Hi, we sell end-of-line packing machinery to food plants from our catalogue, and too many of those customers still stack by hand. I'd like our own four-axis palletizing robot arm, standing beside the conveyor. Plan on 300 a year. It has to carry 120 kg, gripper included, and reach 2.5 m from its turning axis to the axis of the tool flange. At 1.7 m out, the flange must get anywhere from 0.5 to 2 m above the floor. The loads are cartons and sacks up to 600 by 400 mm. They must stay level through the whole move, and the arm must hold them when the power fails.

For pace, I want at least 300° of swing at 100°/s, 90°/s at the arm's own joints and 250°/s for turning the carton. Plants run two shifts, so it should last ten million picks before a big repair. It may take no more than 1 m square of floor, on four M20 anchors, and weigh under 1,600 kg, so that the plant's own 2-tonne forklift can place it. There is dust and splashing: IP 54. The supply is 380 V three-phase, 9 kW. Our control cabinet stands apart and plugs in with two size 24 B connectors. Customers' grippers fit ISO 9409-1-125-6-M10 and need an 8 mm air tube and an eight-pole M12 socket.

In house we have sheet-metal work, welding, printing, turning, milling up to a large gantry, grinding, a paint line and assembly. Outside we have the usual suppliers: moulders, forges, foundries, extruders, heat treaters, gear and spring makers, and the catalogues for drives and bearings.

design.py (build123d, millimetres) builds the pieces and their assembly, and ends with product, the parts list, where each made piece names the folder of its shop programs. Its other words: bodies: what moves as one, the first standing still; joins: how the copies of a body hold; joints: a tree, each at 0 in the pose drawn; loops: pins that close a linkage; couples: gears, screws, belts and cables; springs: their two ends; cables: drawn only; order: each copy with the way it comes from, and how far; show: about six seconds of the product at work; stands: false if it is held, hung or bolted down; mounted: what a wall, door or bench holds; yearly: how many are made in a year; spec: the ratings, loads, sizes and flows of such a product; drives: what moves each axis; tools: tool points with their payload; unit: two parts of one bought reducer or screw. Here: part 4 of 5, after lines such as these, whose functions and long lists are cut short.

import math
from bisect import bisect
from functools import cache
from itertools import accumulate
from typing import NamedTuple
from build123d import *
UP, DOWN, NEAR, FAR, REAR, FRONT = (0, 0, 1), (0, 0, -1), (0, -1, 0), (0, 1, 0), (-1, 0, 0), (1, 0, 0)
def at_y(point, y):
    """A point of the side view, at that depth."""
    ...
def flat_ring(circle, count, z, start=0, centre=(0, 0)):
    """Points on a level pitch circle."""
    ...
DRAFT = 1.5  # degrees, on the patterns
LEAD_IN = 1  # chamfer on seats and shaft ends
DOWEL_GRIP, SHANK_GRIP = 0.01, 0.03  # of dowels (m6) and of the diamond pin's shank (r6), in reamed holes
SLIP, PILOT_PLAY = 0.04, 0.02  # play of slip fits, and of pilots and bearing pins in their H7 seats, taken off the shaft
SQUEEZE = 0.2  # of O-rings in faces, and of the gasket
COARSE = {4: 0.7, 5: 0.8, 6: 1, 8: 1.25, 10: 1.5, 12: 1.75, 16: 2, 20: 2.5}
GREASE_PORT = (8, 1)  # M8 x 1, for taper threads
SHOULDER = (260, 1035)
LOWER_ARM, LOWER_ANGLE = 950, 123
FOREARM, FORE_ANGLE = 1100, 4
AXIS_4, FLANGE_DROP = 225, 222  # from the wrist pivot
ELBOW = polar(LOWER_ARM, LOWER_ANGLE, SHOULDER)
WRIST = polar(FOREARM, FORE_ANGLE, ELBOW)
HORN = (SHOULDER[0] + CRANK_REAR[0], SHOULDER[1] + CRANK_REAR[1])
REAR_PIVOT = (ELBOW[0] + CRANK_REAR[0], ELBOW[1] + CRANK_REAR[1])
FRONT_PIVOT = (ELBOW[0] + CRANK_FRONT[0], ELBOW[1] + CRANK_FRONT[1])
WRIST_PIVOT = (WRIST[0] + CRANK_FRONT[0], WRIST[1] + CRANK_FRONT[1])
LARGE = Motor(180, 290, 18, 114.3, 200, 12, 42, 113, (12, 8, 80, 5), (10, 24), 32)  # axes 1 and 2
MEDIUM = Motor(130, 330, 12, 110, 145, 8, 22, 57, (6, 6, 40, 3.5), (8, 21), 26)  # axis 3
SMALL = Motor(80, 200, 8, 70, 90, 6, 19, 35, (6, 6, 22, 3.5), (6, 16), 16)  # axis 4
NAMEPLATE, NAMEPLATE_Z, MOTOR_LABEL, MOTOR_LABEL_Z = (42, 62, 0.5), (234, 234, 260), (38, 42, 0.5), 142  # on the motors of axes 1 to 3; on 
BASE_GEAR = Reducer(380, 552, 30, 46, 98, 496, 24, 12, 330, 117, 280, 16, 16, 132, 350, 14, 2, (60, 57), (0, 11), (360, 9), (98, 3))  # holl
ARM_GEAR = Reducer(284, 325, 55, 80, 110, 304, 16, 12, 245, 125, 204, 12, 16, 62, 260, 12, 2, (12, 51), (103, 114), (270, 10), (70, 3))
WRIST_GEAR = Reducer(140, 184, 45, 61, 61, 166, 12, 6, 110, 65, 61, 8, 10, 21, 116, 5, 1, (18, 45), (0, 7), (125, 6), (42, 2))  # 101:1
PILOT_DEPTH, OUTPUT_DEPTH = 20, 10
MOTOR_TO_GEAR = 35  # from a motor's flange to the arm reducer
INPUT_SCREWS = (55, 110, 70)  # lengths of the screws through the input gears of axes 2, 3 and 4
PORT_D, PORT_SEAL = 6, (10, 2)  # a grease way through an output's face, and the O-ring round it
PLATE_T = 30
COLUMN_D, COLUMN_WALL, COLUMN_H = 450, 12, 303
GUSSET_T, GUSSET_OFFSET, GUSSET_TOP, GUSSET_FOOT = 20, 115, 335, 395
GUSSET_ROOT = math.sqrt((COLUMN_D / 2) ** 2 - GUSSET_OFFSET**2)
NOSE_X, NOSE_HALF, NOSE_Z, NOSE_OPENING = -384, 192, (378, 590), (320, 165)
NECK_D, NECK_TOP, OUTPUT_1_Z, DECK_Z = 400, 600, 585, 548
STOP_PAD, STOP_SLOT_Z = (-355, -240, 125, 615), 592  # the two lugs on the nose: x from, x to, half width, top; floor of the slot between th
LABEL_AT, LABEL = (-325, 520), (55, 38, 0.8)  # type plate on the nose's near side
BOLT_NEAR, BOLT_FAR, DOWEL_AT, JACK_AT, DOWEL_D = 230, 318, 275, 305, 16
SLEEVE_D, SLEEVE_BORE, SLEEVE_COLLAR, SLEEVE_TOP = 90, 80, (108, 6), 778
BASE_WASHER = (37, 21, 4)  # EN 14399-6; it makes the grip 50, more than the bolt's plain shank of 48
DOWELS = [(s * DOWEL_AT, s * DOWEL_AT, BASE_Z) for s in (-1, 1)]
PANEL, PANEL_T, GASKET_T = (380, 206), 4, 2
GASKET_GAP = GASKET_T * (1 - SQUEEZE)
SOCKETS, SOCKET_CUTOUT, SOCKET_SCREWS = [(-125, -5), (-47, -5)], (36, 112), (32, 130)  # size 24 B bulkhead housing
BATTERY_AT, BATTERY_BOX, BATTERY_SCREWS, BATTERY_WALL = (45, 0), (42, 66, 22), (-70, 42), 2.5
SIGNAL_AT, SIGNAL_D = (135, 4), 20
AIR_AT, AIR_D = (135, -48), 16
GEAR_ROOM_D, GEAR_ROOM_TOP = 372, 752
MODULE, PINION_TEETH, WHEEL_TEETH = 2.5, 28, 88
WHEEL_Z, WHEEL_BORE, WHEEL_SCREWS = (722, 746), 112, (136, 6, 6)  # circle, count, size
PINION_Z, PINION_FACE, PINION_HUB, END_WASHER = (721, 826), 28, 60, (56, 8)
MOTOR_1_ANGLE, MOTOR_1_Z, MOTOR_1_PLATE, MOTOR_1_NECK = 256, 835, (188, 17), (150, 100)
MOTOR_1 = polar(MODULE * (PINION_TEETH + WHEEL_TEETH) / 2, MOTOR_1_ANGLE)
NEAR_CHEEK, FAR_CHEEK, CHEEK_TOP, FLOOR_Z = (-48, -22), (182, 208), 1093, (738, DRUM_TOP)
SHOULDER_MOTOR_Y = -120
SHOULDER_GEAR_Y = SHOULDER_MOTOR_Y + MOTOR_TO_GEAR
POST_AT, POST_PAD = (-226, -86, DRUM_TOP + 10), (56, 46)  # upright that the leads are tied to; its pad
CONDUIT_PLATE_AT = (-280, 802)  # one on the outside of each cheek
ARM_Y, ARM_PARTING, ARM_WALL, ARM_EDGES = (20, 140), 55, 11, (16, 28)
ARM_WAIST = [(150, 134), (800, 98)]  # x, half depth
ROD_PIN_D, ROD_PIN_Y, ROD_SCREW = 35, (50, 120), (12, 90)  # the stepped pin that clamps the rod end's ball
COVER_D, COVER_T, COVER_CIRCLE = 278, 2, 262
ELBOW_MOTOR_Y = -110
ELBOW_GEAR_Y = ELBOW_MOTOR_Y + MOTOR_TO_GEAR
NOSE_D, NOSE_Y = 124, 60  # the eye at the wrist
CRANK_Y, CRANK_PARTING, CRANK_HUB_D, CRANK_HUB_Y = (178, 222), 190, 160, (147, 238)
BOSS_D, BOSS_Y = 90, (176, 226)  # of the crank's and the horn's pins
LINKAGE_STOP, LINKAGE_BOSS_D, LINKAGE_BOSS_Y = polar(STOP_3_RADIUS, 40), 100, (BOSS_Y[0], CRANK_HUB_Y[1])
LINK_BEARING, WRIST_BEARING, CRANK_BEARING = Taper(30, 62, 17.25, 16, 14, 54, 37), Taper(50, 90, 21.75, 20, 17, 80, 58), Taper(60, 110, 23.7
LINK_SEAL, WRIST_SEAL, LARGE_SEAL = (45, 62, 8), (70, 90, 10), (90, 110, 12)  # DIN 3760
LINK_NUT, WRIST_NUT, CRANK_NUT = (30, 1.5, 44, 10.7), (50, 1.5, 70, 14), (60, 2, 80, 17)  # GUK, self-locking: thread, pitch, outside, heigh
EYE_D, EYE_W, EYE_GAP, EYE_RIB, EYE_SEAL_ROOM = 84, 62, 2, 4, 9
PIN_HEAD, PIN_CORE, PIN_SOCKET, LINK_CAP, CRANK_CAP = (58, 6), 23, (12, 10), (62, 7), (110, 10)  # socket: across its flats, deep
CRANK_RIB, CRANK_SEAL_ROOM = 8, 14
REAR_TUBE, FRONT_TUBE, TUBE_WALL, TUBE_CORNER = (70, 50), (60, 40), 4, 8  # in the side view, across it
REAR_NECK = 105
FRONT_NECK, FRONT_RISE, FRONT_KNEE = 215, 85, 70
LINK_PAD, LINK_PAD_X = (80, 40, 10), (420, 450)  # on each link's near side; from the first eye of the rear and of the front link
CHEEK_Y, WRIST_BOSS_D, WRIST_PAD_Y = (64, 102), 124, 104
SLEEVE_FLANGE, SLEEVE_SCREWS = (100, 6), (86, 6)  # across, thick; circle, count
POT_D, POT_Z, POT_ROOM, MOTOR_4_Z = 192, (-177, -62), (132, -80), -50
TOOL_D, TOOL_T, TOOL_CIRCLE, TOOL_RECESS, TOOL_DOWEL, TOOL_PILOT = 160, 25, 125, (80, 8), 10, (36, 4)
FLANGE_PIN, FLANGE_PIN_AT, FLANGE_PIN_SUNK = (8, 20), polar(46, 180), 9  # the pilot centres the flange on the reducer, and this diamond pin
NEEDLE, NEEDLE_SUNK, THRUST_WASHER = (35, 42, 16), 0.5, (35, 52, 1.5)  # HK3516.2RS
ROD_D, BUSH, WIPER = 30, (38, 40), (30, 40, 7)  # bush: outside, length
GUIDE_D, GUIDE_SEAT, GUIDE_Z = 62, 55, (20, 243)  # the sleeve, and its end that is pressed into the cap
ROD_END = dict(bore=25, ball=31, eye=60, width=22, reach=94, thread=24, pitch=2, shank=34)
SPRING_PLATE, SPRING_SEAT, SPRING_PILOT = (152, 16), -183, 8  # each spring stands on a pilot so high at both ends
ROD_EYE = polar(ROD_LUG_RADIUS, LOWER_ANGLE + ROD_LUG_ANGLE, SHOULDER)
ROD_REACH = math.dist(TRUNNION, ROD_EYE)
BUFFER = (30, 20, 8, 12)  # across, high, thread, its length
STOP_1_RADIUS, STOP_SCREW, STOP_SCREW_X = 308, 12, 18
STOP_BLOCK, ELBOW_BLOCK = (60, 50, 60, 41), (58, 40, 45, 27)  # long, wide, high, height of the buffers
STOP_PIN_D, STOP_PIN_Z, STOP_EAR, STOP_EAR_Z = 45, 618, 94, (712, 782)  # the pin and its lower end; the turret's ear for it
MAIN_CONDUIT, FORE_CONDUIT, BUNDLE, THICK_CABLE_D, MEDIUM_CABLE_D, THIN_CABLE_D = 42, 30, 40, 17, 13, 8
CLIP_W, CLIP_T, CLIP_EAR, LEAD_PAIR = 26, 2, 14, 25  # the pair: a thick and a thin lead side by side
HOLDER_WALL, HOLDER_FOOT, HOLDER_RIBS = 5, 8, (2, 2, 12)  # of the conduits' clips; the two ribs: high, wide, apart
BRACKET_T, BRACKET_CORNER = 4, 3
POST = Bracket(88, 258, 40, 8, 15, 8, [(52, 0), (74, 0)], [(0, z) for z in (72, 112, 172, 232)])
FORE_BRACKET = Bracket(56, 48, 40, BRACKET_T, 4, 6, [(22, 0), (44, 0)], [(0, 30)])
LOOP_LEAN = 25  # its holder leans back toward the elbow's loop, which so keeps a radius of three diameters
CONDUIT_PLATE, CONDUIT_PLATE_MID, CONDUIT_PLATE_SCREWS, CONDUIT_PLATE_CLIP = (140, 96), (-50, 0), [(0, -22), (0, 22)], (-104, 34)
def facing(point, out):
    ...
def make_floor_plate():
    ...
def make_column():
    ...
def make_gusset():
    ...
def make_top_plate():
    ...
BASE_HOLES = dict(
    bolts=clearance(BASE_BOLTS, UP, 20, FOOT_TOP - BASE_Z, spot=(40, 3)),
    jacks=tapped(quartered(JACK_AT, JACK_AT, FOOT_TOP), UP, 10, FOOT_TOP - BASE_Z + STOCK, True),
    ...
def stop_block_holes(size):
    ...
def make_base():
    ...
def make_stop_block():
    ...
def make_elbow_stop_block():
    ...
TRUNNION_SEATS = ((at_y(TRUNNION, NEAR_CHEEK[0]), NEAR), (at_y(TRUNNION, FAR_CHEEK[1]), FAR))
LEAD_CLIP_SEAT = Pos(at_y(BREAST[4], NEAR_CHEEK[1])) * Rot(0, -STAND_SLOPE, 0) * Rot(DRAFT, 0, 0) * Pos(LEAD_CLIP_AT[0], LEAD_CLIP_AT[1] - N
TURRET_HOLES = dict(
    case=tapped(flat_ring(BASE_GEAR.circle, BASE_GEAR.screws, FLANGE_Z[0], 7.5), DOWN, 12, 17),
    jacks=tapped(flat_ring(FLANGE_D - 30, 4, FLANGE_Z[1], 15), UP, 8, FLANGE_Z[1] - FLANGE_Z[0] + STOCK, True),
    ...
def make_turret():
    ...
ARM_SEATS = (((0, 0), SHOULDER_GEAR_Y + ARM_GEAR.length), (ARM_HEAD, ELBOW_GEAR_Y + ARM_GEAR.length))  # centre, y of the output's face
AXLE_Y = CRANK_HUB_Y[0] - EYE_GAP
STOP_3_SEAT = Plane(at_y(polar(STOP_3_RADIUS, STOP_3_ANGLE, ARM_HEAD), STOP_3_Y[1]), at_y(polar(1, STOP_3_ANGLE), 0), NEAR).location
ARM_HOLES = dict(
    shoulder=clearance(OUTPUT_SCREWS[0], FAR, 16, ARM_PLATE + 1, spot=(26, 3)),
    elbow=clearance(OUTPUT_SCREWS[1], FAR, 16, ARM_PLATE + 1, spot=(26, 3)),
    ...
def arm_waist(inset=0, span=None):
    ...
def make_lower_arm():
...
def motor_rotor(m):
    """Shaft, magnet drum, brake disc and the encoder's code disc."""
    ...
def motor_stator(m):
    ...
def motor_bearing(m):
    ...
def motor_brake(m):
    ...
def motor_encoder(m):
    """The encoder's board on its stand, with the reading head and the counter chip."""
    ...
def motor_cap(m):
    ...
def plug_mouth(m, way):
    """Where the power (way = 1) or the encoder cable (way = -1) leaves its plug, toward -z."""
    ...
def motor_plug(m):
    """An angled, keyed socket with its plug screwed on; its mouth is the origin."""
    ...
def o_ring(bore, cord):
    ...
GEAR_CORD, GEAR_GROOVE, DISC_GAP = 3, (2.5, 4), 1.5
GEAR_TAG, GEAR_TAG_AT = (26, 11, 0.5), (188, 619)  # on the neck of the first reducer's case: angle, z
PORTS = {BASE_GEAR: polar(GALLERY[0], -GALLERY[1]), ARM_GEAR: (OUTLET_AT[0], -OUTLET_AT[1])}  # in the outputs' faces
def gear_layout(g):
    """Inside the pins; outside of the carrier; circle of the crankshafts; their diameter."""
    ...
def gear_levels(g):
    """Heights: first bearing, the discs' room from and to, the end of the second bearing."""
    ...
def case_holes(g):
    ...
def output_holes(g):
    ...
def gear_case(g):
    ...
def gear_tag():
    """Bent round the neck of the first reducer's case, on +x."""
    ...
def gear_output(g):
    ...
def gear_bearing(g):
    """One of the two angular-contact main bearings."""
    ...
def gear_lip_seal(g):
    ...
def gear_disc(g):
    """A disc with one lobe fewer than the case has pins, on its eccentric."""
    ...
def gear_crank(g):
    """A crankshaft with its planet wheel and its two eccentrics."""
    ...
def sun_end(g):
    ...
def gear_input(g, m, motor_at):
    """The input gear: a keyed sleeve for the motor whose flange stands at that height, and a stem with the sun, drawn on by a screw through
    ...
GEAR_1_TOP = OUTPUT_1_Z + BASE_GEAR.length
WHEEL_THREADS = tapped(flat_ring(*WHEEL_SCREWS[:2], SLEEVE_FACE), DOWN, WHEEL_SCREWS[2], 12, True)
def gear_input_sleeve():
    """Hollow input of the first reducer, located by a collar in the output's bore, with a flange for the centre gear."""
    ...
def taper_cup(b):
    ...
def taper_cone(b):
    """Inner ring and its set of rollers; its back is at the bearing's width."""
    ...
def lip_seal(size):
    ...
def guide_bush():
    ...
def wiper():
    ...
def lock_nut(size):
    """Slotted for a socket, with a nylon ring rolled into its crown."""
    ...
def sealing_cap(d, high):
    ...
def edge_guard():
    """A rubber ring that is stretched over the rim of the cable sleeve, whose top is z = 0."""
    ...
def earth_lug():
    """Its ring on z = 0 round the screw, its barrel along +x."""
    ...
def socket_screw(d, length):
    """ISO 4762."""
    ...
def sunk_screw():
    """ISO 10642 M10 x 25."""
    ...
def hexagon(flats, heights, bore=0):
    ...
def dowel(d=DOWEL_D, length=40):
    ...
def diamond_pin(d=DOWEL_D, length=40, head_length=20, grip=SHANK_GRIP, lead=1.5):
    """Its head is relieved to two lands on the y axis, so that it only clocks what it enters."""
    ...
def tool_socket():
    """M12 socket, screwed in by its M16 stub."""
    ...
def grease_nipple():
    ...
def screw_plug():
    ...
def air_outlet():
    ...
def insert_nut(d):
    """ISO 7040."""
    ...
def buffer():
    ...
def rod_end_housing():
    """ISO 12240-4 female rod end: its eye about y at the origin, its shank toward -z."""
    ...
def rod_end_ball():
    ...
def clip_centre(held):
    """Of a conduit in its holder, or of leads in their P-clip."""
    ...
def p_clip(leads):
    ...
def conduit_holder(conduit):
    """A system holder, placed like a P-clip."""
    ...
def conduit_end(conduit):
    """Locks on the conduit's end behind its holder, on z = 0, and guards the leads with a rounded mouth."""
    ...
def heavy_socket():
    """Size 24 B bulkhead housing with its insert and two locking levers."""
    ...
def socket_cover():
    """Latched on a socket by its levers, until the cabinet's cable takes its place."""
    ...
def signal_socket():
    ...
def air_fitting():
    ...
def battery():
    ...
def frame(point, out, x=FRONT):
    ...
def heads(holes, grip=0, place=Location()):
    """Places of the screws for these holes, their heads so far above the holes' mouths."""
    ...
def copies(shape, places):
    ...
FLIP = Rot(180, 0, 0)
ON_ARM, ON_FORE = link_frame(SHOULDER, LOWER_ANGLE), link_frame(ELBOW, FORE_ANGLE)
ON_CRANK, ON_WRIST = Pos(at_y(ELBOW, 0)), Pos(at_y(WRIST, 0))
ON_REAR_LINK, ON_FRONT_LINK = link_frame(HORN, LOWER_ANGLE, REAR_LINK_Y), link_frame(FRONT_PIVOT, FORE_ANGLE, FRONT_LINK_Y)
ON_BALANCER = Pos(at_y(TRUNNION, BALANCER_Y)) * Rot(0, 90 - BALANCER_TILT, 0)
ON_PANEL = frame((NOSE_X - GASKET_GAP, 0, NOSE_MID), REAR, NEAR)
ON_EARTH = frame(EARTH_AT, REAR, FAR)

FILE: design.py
LINK_PADS = [ON_REAR_LINK * frame((LINK_PAD_X[0], -REAR_TUBE[1] / 2, 0), NEAR), ON_FRONT_LINK * frame((LINK_PAD_X[1], -FRONT_TUBE[1] / 2, FRONT_RISE), NEAR)]
GUSSETS = [Rot(0, 0, 90 * k) * Pos(GUSSET_ROOT, y, PLATE_T) * Rot(90, 0, 0) for k in range(4) for y in (GUSSET_OFFSET + GUSSET_T, -GUSSET_OFFSET)]

MOTORS = [
    Pos(*MOTOR_1, MOTOR_1_Z),
    frame(at_y(SHOULDER, SHOULDER_MOTOR_Y), NEAR, REAR),
    frame(at_y(ELBOW, ELBOW_MOTOR_Y), NEAR, DOWN),
    ON_WRIST * frame((AXIS_4, 0, MOTOR_4_Z), UP, NEAR),
]
MOTOR_SIZES = (LARGE, LARGE, MEDIUM, SMALL)
ON_NAMEPLATES = [motor * frame((0, 2 - m.frame / 2, z), NEAR) for motor, m, z in zip(MOTORS, MOTOR_SIZES, NAMEPLATE_Z)]
ROTORS = [MOTORS[0] * Rot(0, 0, MOTOR_1_ANGLE + 180), *MOTORS[1:]]  # the pinion's first tooth points at axis 1
WHEEL_TURN = Rot(0, 0, MOTOR_1_ANGLE + 180 / WHEEL_TEETH)
GEAR_1 = frame((0, 0, GEAR_1_TOP), DOWN)
GEAR_4 = ON_WRIST * frame((AXIS_4, 0, POT_Z[0] + WRIST_GEAR.flange_from), DOWN)
CASES = [frame(at_y(SHOULDER, SHOULDER_GEAR_Y), FAR), ON_FORE * frame((0, ELBOW_GEAR_Y, 0), FAR)]
OUTPUTS = [ON_ARM * frame(at_y(centre, y - ARM_GEAR.length), FAR) for centre, y in ARM_SEATS]
MOTOR_4_TO_GEAR = MOTOR_4_Z - POT_Z[0] - WRIST_GEAR.flange_from
INPUTS = [motor * Pos(0, 0, -gap) * FLIP for motor, gap in zip(MOTORS[1:], (MOTOR_TO_GEAR, MOTOR_TO_GEAR, MOTOR_4_TO_GEAR))]
ON_TOOL = ON_WRIST * Pos(AXIS_4, 0, -FLANGE_DROP)

# Link pins from their heads: at the horn, the crank's rear arm, its front arm, the wrist
PINS = [frame(at_y(HORN, BOSS_Y[0]), FAR), frame(at_y(REAR_PIVOT, BOSS_Y[0]), FAR), frame(at_y(FRONT_PIVOT, BOSS_Y[1]), NEAR), frame(at_y(WRIST_PIVOT, WRIST_BOSS_Y[0]), FAR)]
PIN_EYE = PIN_GRIP + EYE_GAP
AXLE = frame(at_y(ELBOW, AXLE_Y), FAR)
WRIST_SIDES = [frame(at_y(WRIST, -WRIST_PAD_Y), FAR), frame(at_y(WRIST, WRIST_PAD_Y), NEAR)]
TRUNNIONS = [frame(point, out) * FLIP for point, out in TRUNNION_SEATS]
ON_ROD_PIN = frame(at_y(ROD_EYE, ROD_PIN_Y[1]), NEAR)


def back_to_back(place, shoulder, bearing, rib):
    return [place * Pos(0, 0, shoulder + bearing.width) * FLIP, place * Pos(0, 0, shoulder + bearing.width + rib)]


LINK_BEARINGS = [place for pin in PINS for place in back_to_back(pin, PIN_SHOULDER, LINK_BEARING, EYE_RIB)]
CRANK_BEARINGS = back_to_back(AXLE, AXLE_SHOULDER, CRANK_BEARING, CRANK_RIB)
WRIST_BEARINGS = [place * Pos(0, 0, SLEEVE_REACH + WRIST_BEARING.width) * FLIP for place in WRIST_SIDES]


def motor_bearings(places, m):
    return [place * Pos(0, 0, z) for place in places for z in (FRONT_BEARING_Z, motor_layout(m)[4])]


def motor_lips(places):
    return [place * Pos(0, 0, FRONT_BEARING_Z) * FLIP for place in places]


def motor_plugs(places, m):
    return [place * Pos(plug_mouth(m, way)) for place in places for way in (1, -1)]


def motor_rings(places, m):
    return [place * Pos(0, 0, (0.5 - SQUEEZE) * motor_ring(m)[1]) for place in places]


def gear_bearings(places, g):
    return [place * Pos(0, 0, z) for place in places for z in gear_levels(g)[::2]]


def gear_lips(places, g):
    return [place * Pos(0, 0, g.case - 0.5) * FLIP for place in places]


def gear_discs(places, g):
    _, low, high, _ = gear_levels(g)
    return [place * Rot(0, 0, turn) * Pos(0, 0, z) for place in places for turn, z in ((0, low), (180, (low + high) / 2 + DISC_GAP))]


def gear_cranks(places, g):
    return [place * Pos(x, y, 0) for place in places for x, y, _ in flat_ring(gear_layout(g)[2], 3, 0)]


def pilot_ring(d):
    return o_ring(d - PILOT_PLAY - 2 * GEAR_GROOVE[0], GEAR_CORD)


def case_rings(places, g):
    return [place * Pos(0, 0, g.flange_from - PILOT_DEPTH / 2) for place in places]


def output_rings(places, g):
    return [place * Pos(0, 0, g.length - (0.5 - SQUEEZE) * g.seal[1]) for place in places]


def port_rings(places, g):
    return [place * Pos(*PORTS[g], g.length - (0.5 - SQUEEZE) * PORT_SEAL[1]) for place in places]


def both_ends(holes, place=Location()):
    mouth = heads(holes, 0, place)[0]
    return [mouth, mouth * Pos(0, 0, -holes.depth) * FLIP]


ON_STOP, ON_ELBOW_STOP = Pos(-STOP_1_RADIUS, 0, STOP_SLOT_Z), ON_ARM * STOP_3_SEAT
BUFFERS = [*both_ends(stop_block_holes(STOP_BLOCK)["buffers"], ON_STOP), *heads(TURRET_HOLES["buffers"]), *both_ends(stop_block_holes(ELBOW_BLOCK)["buffers"], ON_ELBOW_STOP)]
BUFFERS += [ON_FORE * place for place in LINKAGE_SEATS]
# Grease goes in at one end of each reducer and comes out at the other.
NIPPLES = [*heads(BASE_HOLES["nipple"]), *heads(TURRET_HOLES["grease_2"]), *heads(FORE_HOLES["grease"], 0, ON_FORE), *heads(WRIST_HOLES["grease"], 0, ON_WRIST)]
OUTLETS = [*heads(TURRET_HOLES["grease_1"]), *heads(ARM_HOLES["grease"], 0, ON_ARM), *heads(TOOL_HOLES["grease"], 0, ON_TOOL), *heads(TURRET_HOLES["roof"])]

WAIST_SLOPE = math.degrees(math.atan2(ARM_WAIST[0][1] - ARM_WAIST[1][1], ARM_WAIST[1][0] - ARM_WAIST[0][0]))
ON_RATING = ON_ARM * Pos(RATING_X, ARM_PARTING, arm_waist(0, (RATING_X,))[1][1]) * Rot(0, WAIST_SLOPE, 0) * Rot(-DRAFT, 0, 0) * Pos(0, RATING_PLATE[1] / 2 + 3, 0)

ON_POST = Pos(POST_AT)
CONDUIT_PLATES = [frame(at_y(CONDUIT_PLATE_AT, y), NEAR) for y in (NEAR_CHEEK[0], FAR_CHEEK[1] + BRACKET_T)]
ON_FORE_BRACKET = ON_FORE * FORE_BRACKET_SEAT
PLATE_CLIPS = [  # bolted through, with a nut
    CONDUIT_PLATES[0] * frame((*CONDUIT_PLATE_CLIP, BRACKET_T), UP, NEAR),
    CONDUIT_PLATES[1] * frame((*CONDUIT_PLATE_CLIP, 0), DOWN, NEAR),
    ON_FORE_BRACKET * frame((0, *FORE_BRACKET.holes[0]), REAR, NEAR) * Rot(0, 0, LOOP_LEAN),
]
ARM_CLIPS = [ON_ARM * frame(point, FAR, UP) for point in ARM_HOLES["clips"].points[::2]]
ON_CRANK_CLIP = ON_CRANK * frame(CRANK_HOLES["clip"].points[0], FAR)
CLAMPS = [frame(BASE_HOLES["clip"].points[0], DOWN, FAR), frame(TURRET_HOLES["clamp"].points[0], FAR)]  # the leads twist between these two, over a metre
FORE_CLIP_PLACES = [*[ON_FORE * frame(point, NEAR, UP) for point in FORE_CLIPS], ON_WRIST * frame(WRIST_CLIP, UP, NEAR)]
CONDUIT_ENDS = [  # each conduit runs right through the holder at the end of a loop
    clip * Pos(clip_centre(conduit)) * facing((0, sense * CLIP_W / 2, 0), (0, sense, 0))
    for clip, conduit, sense in ((PLATE_CLIPS[0], MAIN_CONDUIT, 1), (PLATE_CLIPS[2], MAIN_CONDUIT, -1), (FORE_CLIP_PLACES[2], FORE_CONDUIT, 1))
]
CLIP_SCREWS = [clip * Pos(0, 0, HOLDER_FOOT) for clip in [*ARM_CLIPS, ON_CRANK_CLIP, *FORE_CLIP_PLACES]] + [clip * Pos(0, 0, 2 * CLIP_T) for clip in [*CLAMPS, LEAD_CLIP_SEAT]]

if __name__ == "__main__":
    assembly = Compound(children=[
        # Pedestal and base
        make_floor_plate(),  # Floor plate-1
        Pos(0, 0, PLATE_T) * make_column(),  # Column-1
        *copies(make_gusset(), GUSSETS),  # Gusset
        Pos(0, 0, PLATE_T + COLUMN_H) * make_top_plate(),  # Top plate-1
        Pos(DOWELS[0]) * Pos(0, 0, -20) * dowel(),  # Dowel-1
        Pos(DOWELS[1]) * Pos(0, 0, -20) * Rot(0, 0, 45) * diamond_pin(),  # Diamond pin-1
        Location() * make_base(),  # Base-1
        frame(at_y(LABEL_AT, -NOSE_HALF), NEAR) * make_type_plate(),  # Type plate-1
        *copies(tube(*BASE_WASHER[:2], (0, BASE_WASHER[2])), heads(BASE_HOLES["bolts"])),  # Base washer
        *copies(socket_screw(20, 100), heads(BASE_HOLES["bolts"], BASE_WASHER[2])),  # Base bolt
        *copies(socket_screw(16, 55), heads(BASE_HOLES["output"])),  # Deck screw
        Pos(0, 0, OUTPUT_1_Z) * make_cable_sleeve(),  # Cable sleeve-1
        Pos(0, 0, SLEEVE_TOP) * edge_guard(),  # Edge guard-1
        ON_EARTH * earth_lug(),  # Earth lug-1
        ON_EARTH * Pos(0, 0, 1) * socket_screw(6, 10),  # Earth screw-1
        ON_PANEL * Pos(0, 0, -GASKET_GAP) * make_plate_gasket(),  # Plate gasket-1
        ON_PANEL * make_connector_plate(),  # Connector plate-1
        *copies(socket_screw(5, 16), heads(BASE_HOLES["panel"], GASKET_GAP + PANEL_T)),  # Plate screw
        *copies(heavy_socket(), [ON_PANEL * Pos(*centre, PANEL_T) for centre in SOCKETS]),  # Harness socket
        *copies(socket_cover(), [ON_PANEL * Pos(*centre, PANEL_T) for centre in SOCKETS]),  # Socket cover
        *copies(socket_screw(4, 8), [ON_PANEL * Pos(point) * Pos(0, 0, 4) for point in SOCKET_FIXINGS]),  # Socket screw
        ON_PANEL * Pos(*BATTERY_AT, PANEL_T) * battery(),  # Encoder battery-1
        ON_PANEL * Pos(*BATTERY_AT, PANEL_T) * make_battery_cover(),  # Battery cover-1
        *copies(socket_screw(4, 8), [ON_PANEL * Pos(point) * Pos(0, 0, PANEL_T) for point in BATTERY_FIXINGS]),  # Battery screw
        ON_PANEL * Pos(*SIGNAL_AT, PANEL_T) * signal_socket(),  # Signal socket-1
        ON_PANEL * Pos(*SIGNAL_AT, 0) * hexagon(SIGNAL_D + 5, (-4, 0), SIGNAL_D),  # Signal socket nut-1
        ON_PANEL * Pos(*AIR_AT, PANEL_T) * air_fitting(),  # Air fitting-1
        ON_PANEL * Pos(*AIR_AT, 0) * hexagon(AIR_D + 5, (-4, 0), AIR_D),  # Air fitting nut-1
        # Axis 1
        GEAR_1 * gear_case(BASE_GEAR),  # Base reducer case-1
        GEAR_1 * gear_output(BASE_GEAR),  # Base reducer output-1
        *copies(gear_bearing(BASE_GEAR), gear_bearings([GEAR_1], BASE_GEAR)),  # Base reducer main bearing
        *copies(gear_disc(BASE_GEAR), gear_discs([GEAR_1], BASE_GEAR)),  # Base reducer disc
        *copies(gear_crank(BASE_GEAR), gear_cranks([GEAR_1], BASE_GEAR)),  # Base reducer crankshaft

        *copies(pilot_ring(BASE_GEAR.pilot), case_rings([GEAR_1], BASE_GEAR)),  # Base reducer case seal
        *copies(o_ring(*BASE_GEAR.seal), output_rings([GEAR_1], BASE_GEAR)),  # Base reducer output seal
        *copies(gear_lip_seal(BASE_GEAR), gear_lips([GEAR_1], BASE_GEAR)),  # Base reducer lip seal
        *copies(o_ring(*PORT_SEAL), port_rings([GEAR_1], BASE_GEAR)),  # Base reducer port seal
        Rot(0, 0, GEAR_TAG_AT[0]) * Pos(0, 0, GEAR_TAG_AT[1]) * gear_tag(),  # Base reducer tag-1
        WHEEL_TURN * GEAR_1 * gear_input_sleeve(),  # Base reducer input-1
        WHEEL_TURN * Pos(0, 0, WHEEL_Z[0]) * make_centre_gear(),  # Centre gear-1
        *copies(socket_screw(6, 25), heads(WHEEL_HOLES["screws"], 0, WHEEL_TURN * Pos(0, 0, WHEEL_Z[0]))),  # Gear screw
        ROTORS[0] * Pos(0, 0, PINION_Z[0] - MOTOR_1_Z) * make_pinion(),  # Pinion-1
        ROTORS[0] * Pos(0, 0, PINION_Z[0] - MOTOR_1_Z - END_WASHER[1]) * make_end_washer(),  # End washer-1
        ROTORS[0] * Pos(0, 0, PINION_Z[0] - MOTOR_1_Z - END_WASHER[1]) * FLIP * sunk_screw(),  # Pinion screw-1
        Location() * make_turret(),  # Turret-1
        *copies(socket_screw(12, 30), heads(case_holes(BASE_GEAR), 0, GEAR_1)),  # Ring bolt
        *copies(lip_seal(LARGE_SEAL), [Pos(0, 0, GEAR_ROOM_TOP + LARGE_SEAL[2] + 0.5) * FLIP, AXLE * Pos(0, 0, EYE_GAP + 0.5)]),  # Large lip seal
        # Motors of axes 1 and 2
        *copies(motor_housing(LARGE), MOTORS[:2]),  # Large motor housing
        *copies(motor_stator(LARGE), MOTORS[:2]),  # Large motor stator
        *copies(motor_rotor(LARGE), ROTORS[:2]),  # Large motor rotor
        *copies(motor_bearing(LARGE), motor_bearings(MOTORS[:2], LARGE)),  # Large motor bearing
        *copies(motor_brake(LARGE), MOTORS[:2]),  # Large motor brake
        *copies(motor_encoder(LARGE), MOTORS[:2]),  # Large motor encoder
        *copies(motor_cap(LARGE), MOTORS[:2]),  # Large motor cap
        *copies(motor_plug(LARGE), motor_plugs(MOTORS[:2], LARGE)),  # Large motor plug
        *copies(o_ring(*motor_ring(LARGE)), motor_rings(MOTORS[:2], LARGE)),  # Large motor seal
        *copies(lip_seal(shaft_seal(LARGE)), motor_lips(MOTORS[:2])),  # Large motor shaft seal
        *copies(parallel_key(LARGE), [rotor * motor_key_place(LARGE) for rotor in ROTORS[:2]]),  # Large key
        *copies(socket_screw(12, 35), heads(TURRET_HOLES["motor_1"], LARGE.flange) + heads(TURRET_HOLES["motor_2"], LARGE.flange)),  # Large motor screw
        # Reducers of axes 2 and 3
        *copies(gear_case(ARM_GEAR), CASES),  # Arm reducer case
        *copies(gear_output(ARM_GEAR), OUTPUTS),  # Arm reducer output
        *copies(gear_bearing(ARM_GEAR), gear_bearings(OUTPUTS, ARM_GEAR)),  # Arm reducer main bearing
        *copies(gear_disc(ARM_GEAR), gear_discs(OUTPUTS, ARM_GEAR)),  # Arm reducer disc
        *copies(gear_crank(ARM_GEAR), gear_cranks(OUTPUTS, ARM_GEAR)),  # Arm reducer crankshaft
        *copies(pilot_ring(ARM_GEAR.pilot), case_rings(CASES, ARM_GEAR)),  # Arm reducer case seal
        *copies(o_ring(*ARM_GEAR.seal), output_rings(OUTPUTS, ARM_GEAR)),  # Arm reducer output seal
        *copies(o_ring(*PORT_SEAL), port_rings(OUTPUTS, ARM_GEAR)),  # Arm reducer port seal
        *copies(gear_lip_seal(ARM_GEAR), gear_lips(CASES, ARM_GEAR)),  # Arm reducer lip seal
        INPUTS[0] * gear_input(ARM_GEAR, LARGE, -MOTOR_TO_GEAR),  # Shoulder input gear-1
        INPUTS[0] * Pos(0, 0, sun_end(ARM_GEAR)) * socket_screw(LARGE.end_screw[0], INPUT_SCREWS[0]),  # Shoulder gear screw-1
        INPUTS[1] * gear_input(ARM_GEAR, MEDIUM, -MOTOR_TO_GEAR),  # Elbow input gear-1
        INPUTS[1] * Pos(0, 0, sun_end(ARM_GEAR)) * socket_screw(MEDIUM.end_screw[0], INPUT_SCREWS[1]),  # Elbow gear screw-1
        *copies(socket_screw(12, 40), [place for case in CASES for place in heads(case_holes(ARM_GEAR), 0, case)]),  # Case screw
        *copies(socket_screw(16, 50), heads(ARM_HOLES["shoulder"], 0, ON_ARM) + heads(ARM_HOLES["elbow"], 0, ON_ARM)),  # Output screw
        # Lower arm
        ON_ARM * make_lower_arm(),  # Lower arm-1
        ON_ARM * frame((0, ARM_Y[1], 0), FAR) * make_shoulder_cover(),  # Shoulder cover-1
        *copies(socket_screw(6, 12), heads(ARM_HOLES["cover"], COVER_T, ON_ARM)),  # Cover screw
        ON_RATING * make_rating_plate(),  # Rating plate-1
        AXLE * make_crank_axle(),  # Crank axle-1
        *copies(socket_screw(16, 55), heads(ARM_HOLES["axle"], 0, ON_ARM)),  # Axle screw
        # Forearm and the motor of axis 3
        ON_FORE * make_forearm(),  # Forearm-1
        MOTORS[2] * motor_housing(MEDIUM),  # Elbow motor housing-1
        MOTORS[2] * motor_stator(MEDIUM),  # Elbow motor stator-1
        MOTORS[2] * motor_rotor(MEDIUM),  # Elbow motor rotor-1
        *copies(motor_bearing(MEDIUM), motor_bearings(MOTORS[2:3], MEDIUM)),  # Elbow motor bearing
        MOTORS[2] * motor_brake(MEDIUM),  # Elbow motor brake-1
        MOTORS[2] * motor_encoder(MEDIUM),  # Elbow motor encoder-1
        MOTORS[2] * motor_cap(MEDIUM),  # Elbow motor cap-1
        *copies(motor_plug(MEDIUM), motor_plugs(MOTORS[2:3], MEDIUM)),  # Elbow motor plug
        *copies(o_ring(*motor_ring(MEDIUM)), motor_rings(MOTORS[2:3], MEDIUM)),  # Elbow motor seal
        *copies(lip_seal(shaft_seal(MEDIUM)), motor_lips(MOTORS[2:3])),  # Elbow motor shaft seal
        MOTORS[2] * motor_key_place(MEDIUM) * parallel_key(MEDIUM),  # Elbow key-1
        *copies(socket_screw(8, 25), heads(FORE_HOLES["motor"], MEDIUM.flange, ON_FORE)),  # Elbow motor screw
        *copies(tag(NAMEPLATE), ON_NAMEPLATES),  # Motor nameplate
        ON_NAMEPLATES[2] * Pos(0, MOTOR_LABEL_Z - NAMEPLATE_Z[2], 0) * tag(MOTOR_LABEL),  # Motor label-1
        # Crank and links
        ON_CRANK * make_crank(),  # Bell crank-1
        *copies(taper_cup(CRANK_BEARING), CRANK_BEARINGS),  # Crank bearing cup
        *copies(taper_cone(CRANK_BEARING), CRANK_BEARINGS),  # Crank bearing cone
        AXLE * Pos(0, 0, AXLE_SHOULDER + CRANK_BEARING.cone) * make_crank_spacer(),  # Crank spacer-1
        AXLE * Pos(0, 0, AXLE_NUT_Z) * lock_nut(CRANK_NUT),  # Crank nut-1
        frame(at_y(ELBOW, CRANK_HUB_Y[1]), NEAR) * sealing_cap(*CRANK_CAP),  # Crank cap-1
        ON_REAR_LINK * Pos(REAR_NECK, 0, 0) * make_rear_link_tube(),  # Rear link tube-1
        *copies(make_rear_link_end(), [ON_REAR_LINK, ON_REAR_LINK * Pos(LOWER_ARM, 0, 0) * Rot(0, 180, 0)]),  # Rear link end
        ON_FRONT_LINK * Pos(FRONT_NECK, 0, FRONT_RISE) * make_front_link_tube(),  # Front link tube-1
        *copies(make_front_link_end(), [ON_FRONT_LINK, ON_FRONT_LINK * Pos(FOREARM, 0, 0) * Rot(0, 0, 180)]),  # Front link end
        *copies(make_link_pad(), LINK_PADS),  # Link pad
        *copies(make_link_pin(), PINS),  # Link pin
        *copies(taper_cup(LINK_BEARING), LINK_BEARINGS),  # Link bearing cup
        *copies(taper_cone(LINK_BEARING), LINK_BEARINGS),  # Link bearing cone
        *copies(make_seal_collar(), [pin * Pos(0, 0, PIN_GRIP) for pin in PINS]),  # Seal collar
        *copies(make_link_spacer(), [pin * Pos(0, 0, PIN_SHOULDER + LINK_BEARING.cone) for pin in PINS]),  # Link spacer
        *copies(lip_seal(LINK_SEAL), [pin * Pos(0, 0, PIN_EYE + 0.3) for pin in PINS]),  # Link seal
        *copies(lock_nut(LINK_NUT), [pin * Pos(0, 0, PIN_NUT_Z) for pin in PINS]),  # Link nut
        *copies(sealing_cap(*LINK_CAP), [pin * Pos(0, 0, PIN_EYE + EYE_W) * FLIP for pin in PINS]),  # Link cap
        # Wrist and axis 4
        ON_WRIST * make_wrist_housing(),  # Wrist housing-1
        *copies(taper_cup(WRIST_BEARING), WRIST_BEARINGS),  # Wrist bearing cup
        *copies(taper_cone(WRIST_BEARING), WRIST_BEARINGS),  # Wrist bearing cone
        *copies(lip_seal(WRIST_SEAL), [place * Pos(0, 0, WRIST_PAD_Y - NOSE_Y + 0.5) for place in WRIST_SIDES]),  # Wrist seal
        WRIST_SIDES[0] * Pos(0, 0, SLEEVE_REACH + WRIST_BEARING.cone) * make_wrist_spacer(),  # Wrist spacer-1
        *copies(make_wrist_sleeve(), WRIST_SIDES),  # Wrist sleeve
        *copies(socket_screw(6, 20), [place for sleeve in WRIST_SIDES for place in heads(SLEEVE_HOLES["screws"], 0, sleeve)]),  # Sleeve screw
        WRIST_SIDES[0] * Pos(0, 0, -SLEEVE_FLANGE[1]) * make_wrist_pin(),  # Wrist pin-1
        WRIST_SIDES[0] * Pos(0, 0, WRIST_GRIP - SLEEVE_FLANGE[1]) * lock_nut(WRIST_NUT),  # Wrist nut-1
        GEAR_4 * gear_case(WRIST_GEAR),  # Wrist reducer case-1
        GEAR_4 * gear_output(WRIST_GEAR),  # Wrist reducer output-1
        *copies(gear_bearing(WRIST_GEAR), gear_bearings([GEAR_4], WRIST_GEAR)),  # Wrist reducer main bearing
        *copies(gear_disc(WRIST_GEAR), gear_discs([GEAR_4], WRIST_GEAR)),  # Wrist reducer disc
        *copies(gear_crank(WRIST_GEAR), gear_cranks([GEAR_4], WRIST_GEAR)),  # Wrist reducer crankshaft
        *copies(pilot_ring(WRIST_GEAR.pilot), case_rings([GEAR_4], WRIST_GEAR)),  # Wrist reducer case seal
        *copies(o_ring(*WRIST_GEAR.seal), output_rings([GEAR_4], WRIST_GEAR)),  # Wrist reducer output seal
        *copies(gear_lip_seal(WRIST_GEAR), gear_lips([GEAR_4], WRIST_GEAR)),  # Wrist reducer lip seal
        INPUTS[2] * gear_input(WRIST_GEAR, SMALL, -MOTOR_4_TO_GEAR),  # Wrist input gear-1
        INPUTS[2] * Pos(0, 0, sun_end(WRIST_GEAR)) * socket_screw(SMALL.end_screw[0], INPUT_SCREWS[2]),  # Wrist gear screw-1
        *copies(socket_screw(6, 20), heads(case_holes(WRIST_GEAR), 0, GEAR_4)),  # Wrist case screw
        ON_TOOL * make_tool_flange(),  # Tool flange-1
        *copies(socket_screw(10, 20), heads(TOOL_HOLES["screws"], 0, ON_TOOL)),  # Flange screw
        ON_TOOL * Pos(*FLANGE_PIN_AT, TOOL_T + FLANGE_PIN_SUNK - FLANGE_PIN[1]) * diamond_pin(*FLANGE_PIN, FLANGE_PIN_SUNK, DOWEL_GRIP, LEAD_IN),  # Flange dowel-1
        MOTORS[3] * motor_housing(SMALL),  # Wrist motor housing-1
        MOTORS[3] * motor_stator(SMALL),  # Wrist motor stator-1
        MOTORS[3] * motor_rotor(SMALL),  # Wrist motor rotor-1
        *copies(motor_bearing(SMALL), motor_bearings(MOTORS[3:], SMALL)),  # Wrist motor bearing
        MOTORS[3] * motor_brake(SMALL),  # Wrist motor brake-1
        MOTORS[3] * motor_encoder(SMALL),  # Wrist motor encoder-1
        MOTORS[3] * motor_cap(SMALL),  # Wrist motor cap-1
        *copies(motor_plug(SMALL), motor_plugs(MOTORS[3:], SMALL)),  # Wrist motor plug
        *copies(o_ring(*motor_ring(SMALL)), motor_rings(MOTORS[3:], SMALL)),  # Wrist motor seal
        *copies(lip_seal(shaft_seal(SMALL)), motor_lips(MOTORS[3:])),  # Wrist motor shaft seal
        MOTORS[3] * motor_key_place(SMALL) * parallel_key(SMALL),  # Wrist key-1
        *copies(socket_screw(6, 20), heads(WRIST_HOLES["motor"], SMALL.flange, ON_WRIST)),  # Wrist motor screw
        # Balancer
        ON_BALANCER * make_balancer_barrel(),  # Balancer barrel-1
        ON_BALANCER * make_balancer_cap(),  # Balancer cap-1
        *copies(socket_screw(6, 25), heads(CAP_HOLES["screws"], 0, ON_BALANCER)),  # Cap screw
        ON_BALANCER * make_guide_sleeve(),  # Guide sleeve-1
        *copies(guide_bush(), [ON_BALANCER * Pos(0, 0, z) for z in (GUIDE_Z[0], GUIDE_BORE_TOP - BUSH[1])]),  # Guide bush
        ON_BALANCER * Pos(0, 0, WIPER_Z + WIPER[2]) * FLIP * wiper(),  # Wiper-1
        ON_BALANCER * make_balancer_rod(),  # Balancer rod-1
        ON_BALANCER * Pos(0, 0, SPRING_SEAT) * make_spring_plate(),  # Spring plate-1
        ON_BALANCER * Pos(0, 0, ROD_NUT_Z) * FLIP * insert_nut(ROD_TAIL),  # Rod nut-1
        ON_BALANCER * Pos(0, 0, SPRING_SEAT) * make_outer_spring(),  # Outer spring-1
        ON_BALANCER * Pos(0, 0, SPRING_SEAT + SPRING_PILOT) * make_inner_spring(),  # Inner spring-1
        ON_BALANCER * Pos(0, 0, ROD_REACH) * rod_end_housing(),  # Rod end-1
        ON_BALANCER * Pos(0, 0, ROD_REACH) * rod_end_ball(),  # Rod end ball-1
        ON_ROD_PIN * make_rod_pin(),  # Rod pin-1
        ON_ROD_PIN * FLIP * socket_screw(*ROD_SCREW),  # Rod pin screw-1
        *copies(make_trunnion_pin(), TRUNNIONS),  # Trunnion pin
        *copies(tube(NEEDLE[1], NEEDLE[0], (0, NEEDLE[2])), [pin * Pos(0, 0, TRUNNION_PAD_Z + NEEDLE_SUNK) for pin in TRUNNIONS]),  # Needle bearing
        *copies(tube(THRUST_WASHER[1], THRUST_WASHER[0] + 0.1, (0, THRUST_WASHER[2])), [pin * Pos(0, 0, TRUNNION_SHOULDER) for pin in TRUNNIONS]),  # Thrust washer
        # Stops, grease ports and the harness's fittings
        ON_STOP * make_stop_block(),  # Stop block-1
        *copies(socket_screw(STOP_SCREW, 80), heads(stop_block_holes(STOP_BLOCK)["screws"], 0, ON_STOP)),  # Stop screw
        Pos(STOP_1_RADIUS, 0, STOP_PIN_Z) * make_stop_pin(),  # Stop pin-1
        *copies(socket_screw(10, 40), heads(TURRET_HOLES["lock"])),  # Stop pin screw
        ON_ELBOW_STOP * make_elbow_stop_block(),  # Elbow stop block-1
        *copies(socket_screw(STOP_SCREW, 65), heads(stop_block_holes(ELBOW_BLOCK)["screws"], 0, ON_ELBOW_STOP)),  # Elbow stop screw
        ON_CRANK * frame(at_y(LINKAGE_STOP, LINKAGE_BOSS_Y[1]), NEAR) * make_linkage_stop_pin(),  # Linkage stop pin-1
        *copies(buffer(), BUFFERS),  # Stop buffer
        *copies(grease_nipple(), NIPPLES),  # Grease nipple
        *copies(screw_plug(), OUTLETS),  # Grease plug
        *copies(air_outlet(), both_ends(WRIST_HOLES["air"], ON_WRIST)),  # Air outlet
        ON_WRIST * facing(TOOL_SOCKET, DOWN) * tool_socket(),  # Tool socket-1
        ON_POST * make_cable_post(),  # Cable post-1
        *copies(make_conduit_plate(), CONDUIT_PLATES),  # Conduit plate
        ON_FORE_BRACKET * make_forearm_bracket(),  # Forearm bracket-1
        *copies(socket_screw(8, 20), heads(TURRET_HOLES["post"], POST.thick)),  # Post screw
        *copies(socket_screw(6, 12), heads(TURRET_HOLES["near_plate"], BRACKET_T) + heads(TURRET_HOLES["far_plate"], BRACKET_T) + heads(FORE_HOLES["bracket"], BRACKET_T, ON_FORE)),  # Bracket screw
        *copies(conduit_holder(MAIN_CONDUIT), [*PLATE_CLIPS, *ARM_CLIPS, ON_CRANK_CLIP]),  # Large clip
        *copies(p_clip(BUNDLE), CLAMPS),  # Harness clamp
        LEAD_CLIP_SEAT * p_clip(LEAD_PAIR),  # Lead clip-1
        *copies(conduit_holder(FORE_CONDUIT), FORE_CLIP_PLACES),  # Small clip
        *copies(conduit_end(MAIN_CONDUIT), CONDUIT_ENDS[:2]),  # Large conduit end
        CONDUIT_ENDS[2] * conduit_end(FORE_CONDUIT),  # Small conduit end-1
        *copies(socket_screw(8, 25), [clip * Pos(0, 0, HOLDER_FOOT) for clip in PLATE_CLIPS]),  # Clip bolt
        *copies(insert_nut(8), [clip * Pos(0, 0, -BRACKET_T) * FLIP for clip in PLATE_CLIPS]),  # Clip nut
        *copies(socket_screw(8, 20), CLIP_SCREWS),  # Clip screw
    ])


# ======================================================================== The product

ORANGE, YELLOW, BLACK, GREY = "#fb9e0b paint", "#e9c41f paint", "#17171a paint", "#737d85 paint"
GREEN_LEAD, ORANGE_LEAD, EARTH_LEAD, AIR_TUBE, CONDUIT = "#46b36b plastic", "#f0662a plastic", "#a6c822 plastic", "#e8d9b0 plastic", "#18181c plastic"


def n(name, *numbers):
    """Names of copies: n("Pin", 2) is the second, n("Pin", 2, 5) the second to the fifth."""
    return [f"{name}-{k}" for k in range(numbers[0], numbers[-1] + 1)] if numbers else [f"{name}-1"]


def nth(name, k, each):
    """The copies of the k-th set."""
    return n(name, each * (k - 1) + 1, each * k)


def spot(place, *point):
    return [round(v, 2) for v in (place * Pos(*point)).position] if point else [round(v, 2) for v in place.position]


def way(place, direction=UP):
    return [round(v, 5) for v in (place * Pos(direction)).position - place.position]


def made(name, material, finish, **more):
    return {name: {"folder": name.lower().replace(" ", "_"), "material": material, "finish": finish, **more}}


def bought(name, sold_as, material, finish, grams, **more):
    return {name: {"bought": sold_as, "material": material, "finish": finish, "grams": grams, **more}}


def female(holes):
    return [{"male": False, "d": holes.d, "pitch": holes.pitch, "from": list(p), "to": list(Vector(p) - Vector(holes.out) * holes.depth)} for p in holes.points]


def thread(male, d, pitch, start, end):
    return [{"male": male, "d": d, "pitch": pitch, "from": [0, 0, start], "to": [0, 0, end]}]


def motor_pieces(name, m, sold_as, kg, cap):
    parts = [
        ("housing", "aluminium", BLACK, 0.24), ("stator", "copper and electrical steel", "copper", 0.36), ("rotor", "steel", "ground steel", 0.23),
        ("bearing", "bearing steel 100Cr6", "ground steel", 0.012), ("brake", "steel", "zinc steel", 0.125), ("encoder", "FR4", "green plastic", 0.002),
        ("cap", "aluminium", cap, 0.006), ("plug", "zinc", "chrome", 0.006), ("seal", "rubber NBR", "black rubber", 0.001), ("shaft seal", "rubber FKM", "black rubber", 0.0006),
    ]
    pieces = {k: v for part, material, finish, share in parts for k, v in bought(f"{name} {part}", sold_as, material, finish, round(1000 * kg * share)).items()}
    pieces[f"{name} rotor"]["threads"] = female(shaft_thread(m))
    return pieces


def gear_pieces(name, g, sold_as, grams, finish):
    parts = [("case", finish), ("output", "ground steel"), ("main bearing", "ground steel"), ("disc", "blackened steel"), ("crankshaft", "ground steel")]
    pieces = {k: v for (part, look), mass in zip(parts, grams) for k, v in bought(f"{name} {part}", sold_as, "steel", look, mass).items()}
    pieces[f"{name} output"]["threads"] = female(output_holes(g))
    for part, mass in (("case seal", g.pilot / 40), ("output seal", g.seal[0] / 40), ("lip seal", 0.7 * g.output)):
        pieces |= bought(f"{name} {part}", sold_as, "rubber NBR", "black rubber", round(mass))
    return pieces


def bearing_pieces(name, number, b, grams):
    sold_as = f"taper roller bearing {number}, {b.bore} x {b.outside} x {b.width}"
    return bought(f"{name} cup", sold_as, "bearing steel 100Cr6", "ground steel", grams[0]) | bought(f"{name} cone", sold_as, "bearing steel 100Cr6", "ground steel", grams[1])


def seal_piece(name, size, grams):
    return bought(name, "rotary shaft seal {} x {} x {}, type A, nbr".format(*size), "rubber", "black rubber", grams)


def nut_piece(name, size, grams):
    return bought(name, f"self-locking bearing lock nut GUK M{size[0]} x {size[1]}, with nylon insert", "steel C45", "zinc steel", grams, threads=thread(False, size[0], size[1], 0, size[3]))


def key_piece(name, m, grams):
    return bought(name, "parallel key DIN6885 A {} x {} x {}, steel C45".format(*m.key), "steel C45", "ground steel", grams)


def motor_fixed(name, k=1):
    return [f"{name} {part}-{k}" for part in ("housing", "stator", "brake", "encoder", "cap", "seal", "shaft seal")] + nth(f"{name} bearing", k, 2) + nth(f"{name} plug", k, 2)


def gear_fixed(name, k=1):
    return [f"{name} {part}-{k}" for part in ("case", "case seal", "lip seal")]


def gear_carrier(name, k=1):
    return [f"{name} output-{k}", f"{name} output seal-{k}", *nth(f"{name} main bearing", k, 2), *nth(f"{name} disc", k, 2), *nth(f"{name} crankshaft", k, 3)]


def pin_set(k):
    return n("Link pin", k) + n("Seal collar", k) + nth("Link bearing cone", k, 2) + n("Link spacer", k) + n("Link nut", k)


def eye_set(k):
    return nth("Link bearing cup", k, 2) + n("Link seal", k) + n("Link cap", k)

def clip_set(name, first, last, screw):
    return n(name, first, last) + n("Clip screw", screw, screw + last - first)


def bolted_clips(*numbers):
    return n("Large clip", *numbers) + n("Clip bolt", *numbers) + n("Clip nut", *numbers)


REDUCER_1 = f"hollow cycloidal reducer, {BASE_GEAR.ratio}:1, 3920 N m, with its main bearings, lip seal and input sleeve"
REDUCER_2 = f"cycloidal reducer, {ARM_GEAR.ratio}:1, 4900 N m, with its main bearings, lip seal and input gear"
REDUCER_4 = f"cycloidal reducer, {WRIST_GEAR.ratio}:1, 412 N m, with its main bearings, lip seal and input gear"
SERVO = "AC servo motor, {} frame, 400 V {} kW, {} N m at {} rpm, {} rpm at most, with oil seal, 24 V brake and multi-turn absolute encoder"
HEAVY_SOCKET = "heavy-duty connector, size 24 B bulkhead housing with two levers, protective cover and keyed modular insert, 690 V, contacts of 70 A, 40 A and 16 A"
HOLDER = "system holder for {} mm corrugated conduit, with locking ribs, snap lid and a steel sleeve for its screw"
END_SLEEVE = "end sleeve for {} mm corrugated conduit"
ROD_END_NAME = "female rod end M24 x 2, right-hand, bore 25, 68 kN, PTFE-lined"
# Screws are of class 12.9, and go in with thread locker, as does the rod end; it also seals those that end in a grease room.
# The earth screw goes in dry, on bare metal. The base bolts' ends stand out under the top plate.
SCREWS = {
    "Base bolt": (20, 100), "Deck screw": (16, 55), "Gear screw": (6, 25), "Ring bolt": (12, 30), "Large motor screw": (12, 35), "Case screw": (12, 40),
    "Output screw": (16, 50), "Cover screw": (6, 12), "Axle screw": (16, 55), "Elbow motor screw": (8, 25), "Wrist case screw": (6, 20), "Flange screw": (10, 20),
    "Wrist motor screw": (6, 20), "Cap screw": (6, 25), "Plate screw": (5, 16), "Socket screw": (4, 8), "Battery screw": (4, 8), "Post screw": (8, 20),
    "Stop screw": (STOP_SCREW, 80), "Bracket screw": (6, 12), "Clip screw": (8, 20), "Clip bolt": (8, 25), "Earth screw": (6, 10),
    "Sleeve screw": (6, 20), "Rod pin screw": ROD_SCREW, "Stop pin screw": (10, 40), "Elbow stop screw": (STOP_SCREW, 65),
    **{f"{joint} gear screw": (m.end_screw[0], length) for joint, m, length in zip(("Shoulder", "Elbow", "Wrist"), MOTOR_SIZES[1:], INPUT_SCREWS)},
}
SCREW_LOOKS = {"Base bolt": "blackened steel", "Ring bolt": ORANGE, "Stop screw": ORANGE, "Elbow stop screw": ORANGE, "Post screw": ORANGE, "Sleeve screw": ORANGE}

PIECES = {
    **made("Floor plate", "mild steel S235", YELLOW), **made("Column", "mild steel S235", YELLOW),
    **made("Gusset", "mild steel S235", YELLOW), **made("Top plate", "mild steel S235", YELLOW),
    **made("Base", "cast iron", ORANGE), **made("Turret", "ductile iron", ORANGE), **made("Lower arm", "ductile iron", ORANGE),
    **made("Forearm", "ductile iron", ORANGE), **made("Bell crank", "ductile iron", ORANGE), **made("Wrist housing", "aluminium A356", ORANGE),
    **made("Rear link tube", "structural steel S355", ORANGE), **made("Rear link end", "cast steel", ORANGE),
    **made("Front link tube", "structural steel S355", ORANGE), **made("Front link end", "cast steel", ORANGE),
    **made("Link pin", "alloy steel 42CrMo4", ORANGE), **made("Crank axle", "alloy steel 42CrMo4", "steel"),
    **made("Wrist pin", "alloy steel 42CrMo4", ORANGE), **made("Wrist sleeve", "alloy steel 42CrMo4", ORANGE),
    **made("Tool flange", "steel C45", "nickel"), **made("Cable sleeve", "structural steel S355", "blackened steel"),
    **made("Centre gear", "case-hardening steel 16MnCr5", "steel"), **made("Pinion", "case-hardening steel 16MnCr5", "steel"),
    **made("End washer", "steel C45", "blackened steel"),
    **made("Balancer barrel", "ductile iron", ORANGE), **made("Balancer cap", "steel C45", ORANGE), **made("Guide sleeve", "steel C45", "steel"),
    **made("Balancer rod", "hardened shaft steel", "chrome"), **made("Spring plate", "steel C45", "blackened steel"),
    **made("Outer spring", "spring steel", "blackened steel"), **made("Inner spring", "spring steel", "blackened steel"),
    **made("Trunnion pin", "case-hardening steel 16MnCr5", ORANGE), **made("Rod pin", "alloy steel 42CrMo4", "blackened steel"),
    **made("Connector plate", "mild steel S235", GREY), **made("Plate gasket", "rubber NBR", "black rubber"), **made("Battery cover", "PA12", "#8b939b plastic"),
    **made("Shoulder cover", "steel DC01", ORANGE), **made("Rating plate", "stainless steel 304", "stainless steel"),
    **made("Cable post", "structural steel S355", BLACK), **made("Conduit plate", "mild steel S235", "zinc steel"), **made("Forearm bracket", "mild steel S235", BLACK),
    **made("Stop block", "steel C45", ORANGE), **made("Stop pin", "structural steel S355", ORANGE), **made("Elbow stop block", "steel C45", ORANGE),
    **made("Seal collar", "alloy steel 42CrMo4", "ground steel"), **made("Link spacer", "steel C45", "steel"), **made("Crank spacer", "steel C45", "steel"),
    **made("Wrist spacer", "steel C45", "steel"), **made("Type plate", "stainless steel 304", "stainless steel"), **made("Link pad", "mild steel S235", ORANGE),
    **made("Linkage stop pin", "alloy steel 42CrMo4", ORANGE),
    **motor_pieces("Large motor", LARGE, SERVO.format(LARGE.frame, 5.5, 35, 1500, 3000), 30, "#35a1e8 paint"),
    **motor_pieces("Elbow motor", MEDIUM, SERVO.format(MEDIUM.frame, 4.2, 20, 2000, 3000), 17, "#35a1e8 paint"),
    **motor_pieces("Wrist motor", SMALL, SERVO.format(SMALL.frame, 1.2, 4, 3000, 5000), 4.5, BLACK),
    **gear_pieces("Base reducer", BASE_GEAR, REDUCER_1, (30000, 29000, 2400, 7000, 1400), ORANGE),
    **gear_pieces("Arm reducer", ARM_GEAR, REDUCER_2, (13500, 18500, 1500, 5000, 1000), "steel"),
    **gear_pieces("Wrist reducer", WRIST_GEAR, REDUCER_4, (3200, 1900, 170, 540, 100), "nickel"),
    **bought("Base reducer input", REDUCER_1, "steel", "ground steel", 5600, threads=female(WHEEL_THREADS)),
    **bought("Base reducer port seal", REDUCER_1, "rubber NBR", "black rubber", 0.1),
    **bought("Base reducer tag", REDUCER_1, "aluminium", "aluminium", 0.4),
    **bought("Motor nameplate", "self-adhesive aluminium nameplate {} x {}".format(*NAMEPLATE), "aluminium", "aluminium", 3.5),
    **bought("Motor label", "self-adhesive aluminium nameplate {} x {}".format(*MOTOR_LABEL), "aluminium", "aluminium", 2),
    **bought("Arm reducer port seal", REDUCER_2, "rubber NBR", "black rubber", 0.1),
    **bought("Shoulder input gear", REDUCER_2, "steel", "ground steel", 1400),
    **bought("Elbow input gear", REDUCER_2, "steel", "ground steel", 1400),
    **bought("Wrist input gear", REDUCER_4, "steel", "ground steel", 240),
    **key_piece("Large key", LARGE, 58), **key_piece("Elbow key", MEDIUM, 11), **key_piece("Wrist key", SMALL, 6),
    **bearing_pieces("Link bearing", 30206, LINK_BEARING, (75, 155)),
    **bearing_pieces("Wrist bearing", 30210, WRIST_BEARING, (180, 360)),
    **bearing_pieces("Crank bearing", 30212, CRANK_BEARING, (290, 590)),
    **seal_piece("Link seal", LINK_SEAL, 27), **seal_piece("Wrist seal", WRIST_SEAL, 55), **seal_piece("Large lip seal", LARGE_SEAL, 85),
    **nut_piece("Link nut", LINK_NUT, 55), **nut_piece("Wrist nut", WRIST_NUT, 160), **nut_piece("Crank nut", CRANK_NUT, 230),
    **bought("Link cap", "rubber-covered sealing cap VK {} x {}".format(*LINK_CAP), "rubber", ORANGE, 28),
    **bought("Crank cap", "rubber-covered sealing cap VK {} x {}".format(*CRANK_CAP), "rubber", ORANGE, 90),
    **bought("Thrust washer", "thrust washer {} x {} x {}, PTFE on bronze".format(*THRUST_WASHER), "phosphor bronze", "bronze", 13),
    **bought("Base washer", "hardened washer EN 14399-6, {1} x {0} x {2}".format(*BASE_WASHER), "steel C45", "blackened steel", 23),
    **bought("Diamond pin", f"diamond locating dowel pin {DOWEL_D} x 40, hardened and ground, shank r6", "bearing steel 100Cr6", "ground steel", 52),
    **bought("Flange dowel", "diamond locating dowel pin {} x {}, hardened and ground, shank m6".format(*FLANGE_PIN), "bearing steel 100Cr6", "ground steel", 7),
    **bought("Edge guard", f"rubber edge grommet for a tube of {SLEEVE_D} x {(SLEEVE_D - SLEEVE_BORE) // 2}", "rubber NBR", "black rubber", 15),
    **bought("Earth lug", "ring terminal M6 for 6 mm2, tinned", "copper", "zinc steel", 2),
    **bought("Needle bearing", "sealed drawn cup needle bearing HK3516.2RS, 35 x 42 x 16", "bearing steel 100Cr6", "ground steel", 34),
    **bought("Guide bush", "self-lubricating plain bearing {} x {} x {}, bronze with graphite plugs".format(ROD_D, *BUSH), "bronze", "bronze", 125),
    **bought("Wiper", "rod wiper {} x {} x {}, polyurethane".format(*WIPER), "rubber", "black rubber", 5),
    **bought("Rod end", ROD_END_NAME, "steel C45", "zinc steel", 560, threads=thread(False, ROD_END["thread"], ROD_END["pitch"], -ROD_END["reach"], ROD_NOSE + 6 - ROD_END["reach"])),
    **bought("Rod end ball", ROD_END_NAME, "bearing steel 100Cr6", "ground steel", 150),
    **bought("Stop buffer", "polyurethane stop buffer 30 x 20 with stud M8", "polyurethane", ORANGE, 25, threads=thread(True, BUFFER[2], COARSE[BUFFER[2]], 0, -BUFFER[3])),
    **bought("Grease nipple", "straight cone lubricating nipple with taper thread M8 x 1", "zinc steel", "zinc steel", 5, threads=thread(True, *GREASE_PORT, 0, -5.5)),
    **bought("Grease plug", "headless hexagon socket plug with taper thread M8 x 1", "mild steel S235", "zinc steel", 2, threads=thread(True, *GREASE_PORT, 0, -8)),
    **bought("Air outlet", "straight push-in connector for 8 mm tube, taper thread M8 x 1", "brass", "chrome", 16, threads=thread(True, *GREASE_PORT, 0, -7)),
    **bought("Harness socket", HEAVY_SOCKET, "aluminium", "#98a1b0 paint", 330), **bought("Socket cover", HEAVY_SOCKET, "aluminium", "#98a1b0 paint", 45),
    **bought("Encoder battery", "encoder back-up battery pack, 3.6 V primary cells, with its fuse and blocking diode", "plastic", "#f0662a plastic", 60),
    **bought("Signal socket", "M20 panel socket for the gripper's supply and signals, 8 poles, 60 V 2 A, with its dust cap", "zinc", "chrome", 55, threads=thread(True, SIGNAL_D, 1.5, 0, -18)),
    **bought("Signal socket nut", "panel nut M20 x 1.5", "brass", "chrome", 8, threads=thread(False, SIGNAL_D, 1.5, 0, -4)),
    **bought("Tool socket", "M12 panel socket, A-coded, 8 poles, 30 V 2 A, with stub M16 x 1.5", "brass", "chrome", 22, threads=thread(True, *TOOL_SOCKET_THREAD, 0, -10)),
    **bought("Air fitting", "bulkhead air coupling M16 for 8 mm tube", "brass", "brass", 45, threads=thread(True, AIR_D, 1.5, 0, -18)),
    **bought("Air fitting nut", "panel nut M16 x 1.5", "brass", "brass", 6, threads=thread(False, AIR_D, 1.5, 0, -4)),
    **bought("Large clip", HOLDER.format(MAIN_CONDUIT), "PA6", CONDUIT, 32), **bought("Small clip", HOLDER.format(FORE_CONDUIT), "PA6", CONDUIT, 24),
    **bought("Large conduit end", END_SLEEVE.format(MAIN_CONDUIT), "PA6", CONDUIT, 9), **bought("Small conduit end", END_SLEEVE.format(FORE_CONDUIT), "PA6", CONDUIT, 6),
    **bought("Lead clip", f"rubber-lined P-clip {LEAD_PAIR} mm", "stainless steel 304", "stainless steel", 50),
    **bought("Harness clamp", f"rubber-lined P-clip {BUNDLE} mm", "stainless steel 304", "stainless steel", 80),
    "Dowel": {"bought": f"ISO2338 {DOWEL_D}x40"},
    "Pinion screw": {"bought": "ISO10642 M10x25"},
    "Rod nut": {"bought": f"ISO7040 M{ROD_TAIL}"},
    "Clip nut": {"bought": "ISO7040 M8", "finish": "zinc steel"},
    **{name: {"bought": "ISO4762 M{}x{}".format(*size), "finish": SCREW_LOOKS.get(name, "zinc steel")} for name, size in SCREWS.items()},
}

BODIES = {
    "base": n("Base") + gear_carrier("Base reducer") + n("Base reducer port seal"),
    "turret": n("Turret") + gear_fixed("Base reducer") + n("Base reducer tag") + n("Ring bolt", 1, 24) + n("Large lip seal") + motor_fixed("Large motor", 1) + motor_fixed("Large motor", 2)
    + n("Large motor screw", 1, 8) + gear_fixed("Arm reducer", 1) + nth("Case screw", 1, 16) + pin_set(1) + n("Trunnion pin", 1, 2) + n("Thrust washer", 1, 2) + n("Stop pin")
    + n("Stop pin screw") + n("Stop buffer", 3, 4) + n("Grease nipple", 2) + n("Grease plug", 1) + n("Grease plug", 5) + n("Cable post") + n("Post screw", 1, 2) + n("Conduit plate", 1, 2) + n("Bracket screw", 1, 4)
    + bolted_clips(1, 2) + clip_set("Harness clamp", 2, 2, 8) + clip_set("Lead clip", 1, 1, 9) + n("Large conduit end", 1) + n("Motor nameplate", 1, 2),
    "centre gear": n("Base reducer input") + n("Centre gear") + n("Gear screw", 1, 6),
    "turret rotor": n("Large motor rotor", 1) + n("Large key", 1) + n("Pinion") + n("End washer") + n("Pinion screw"),
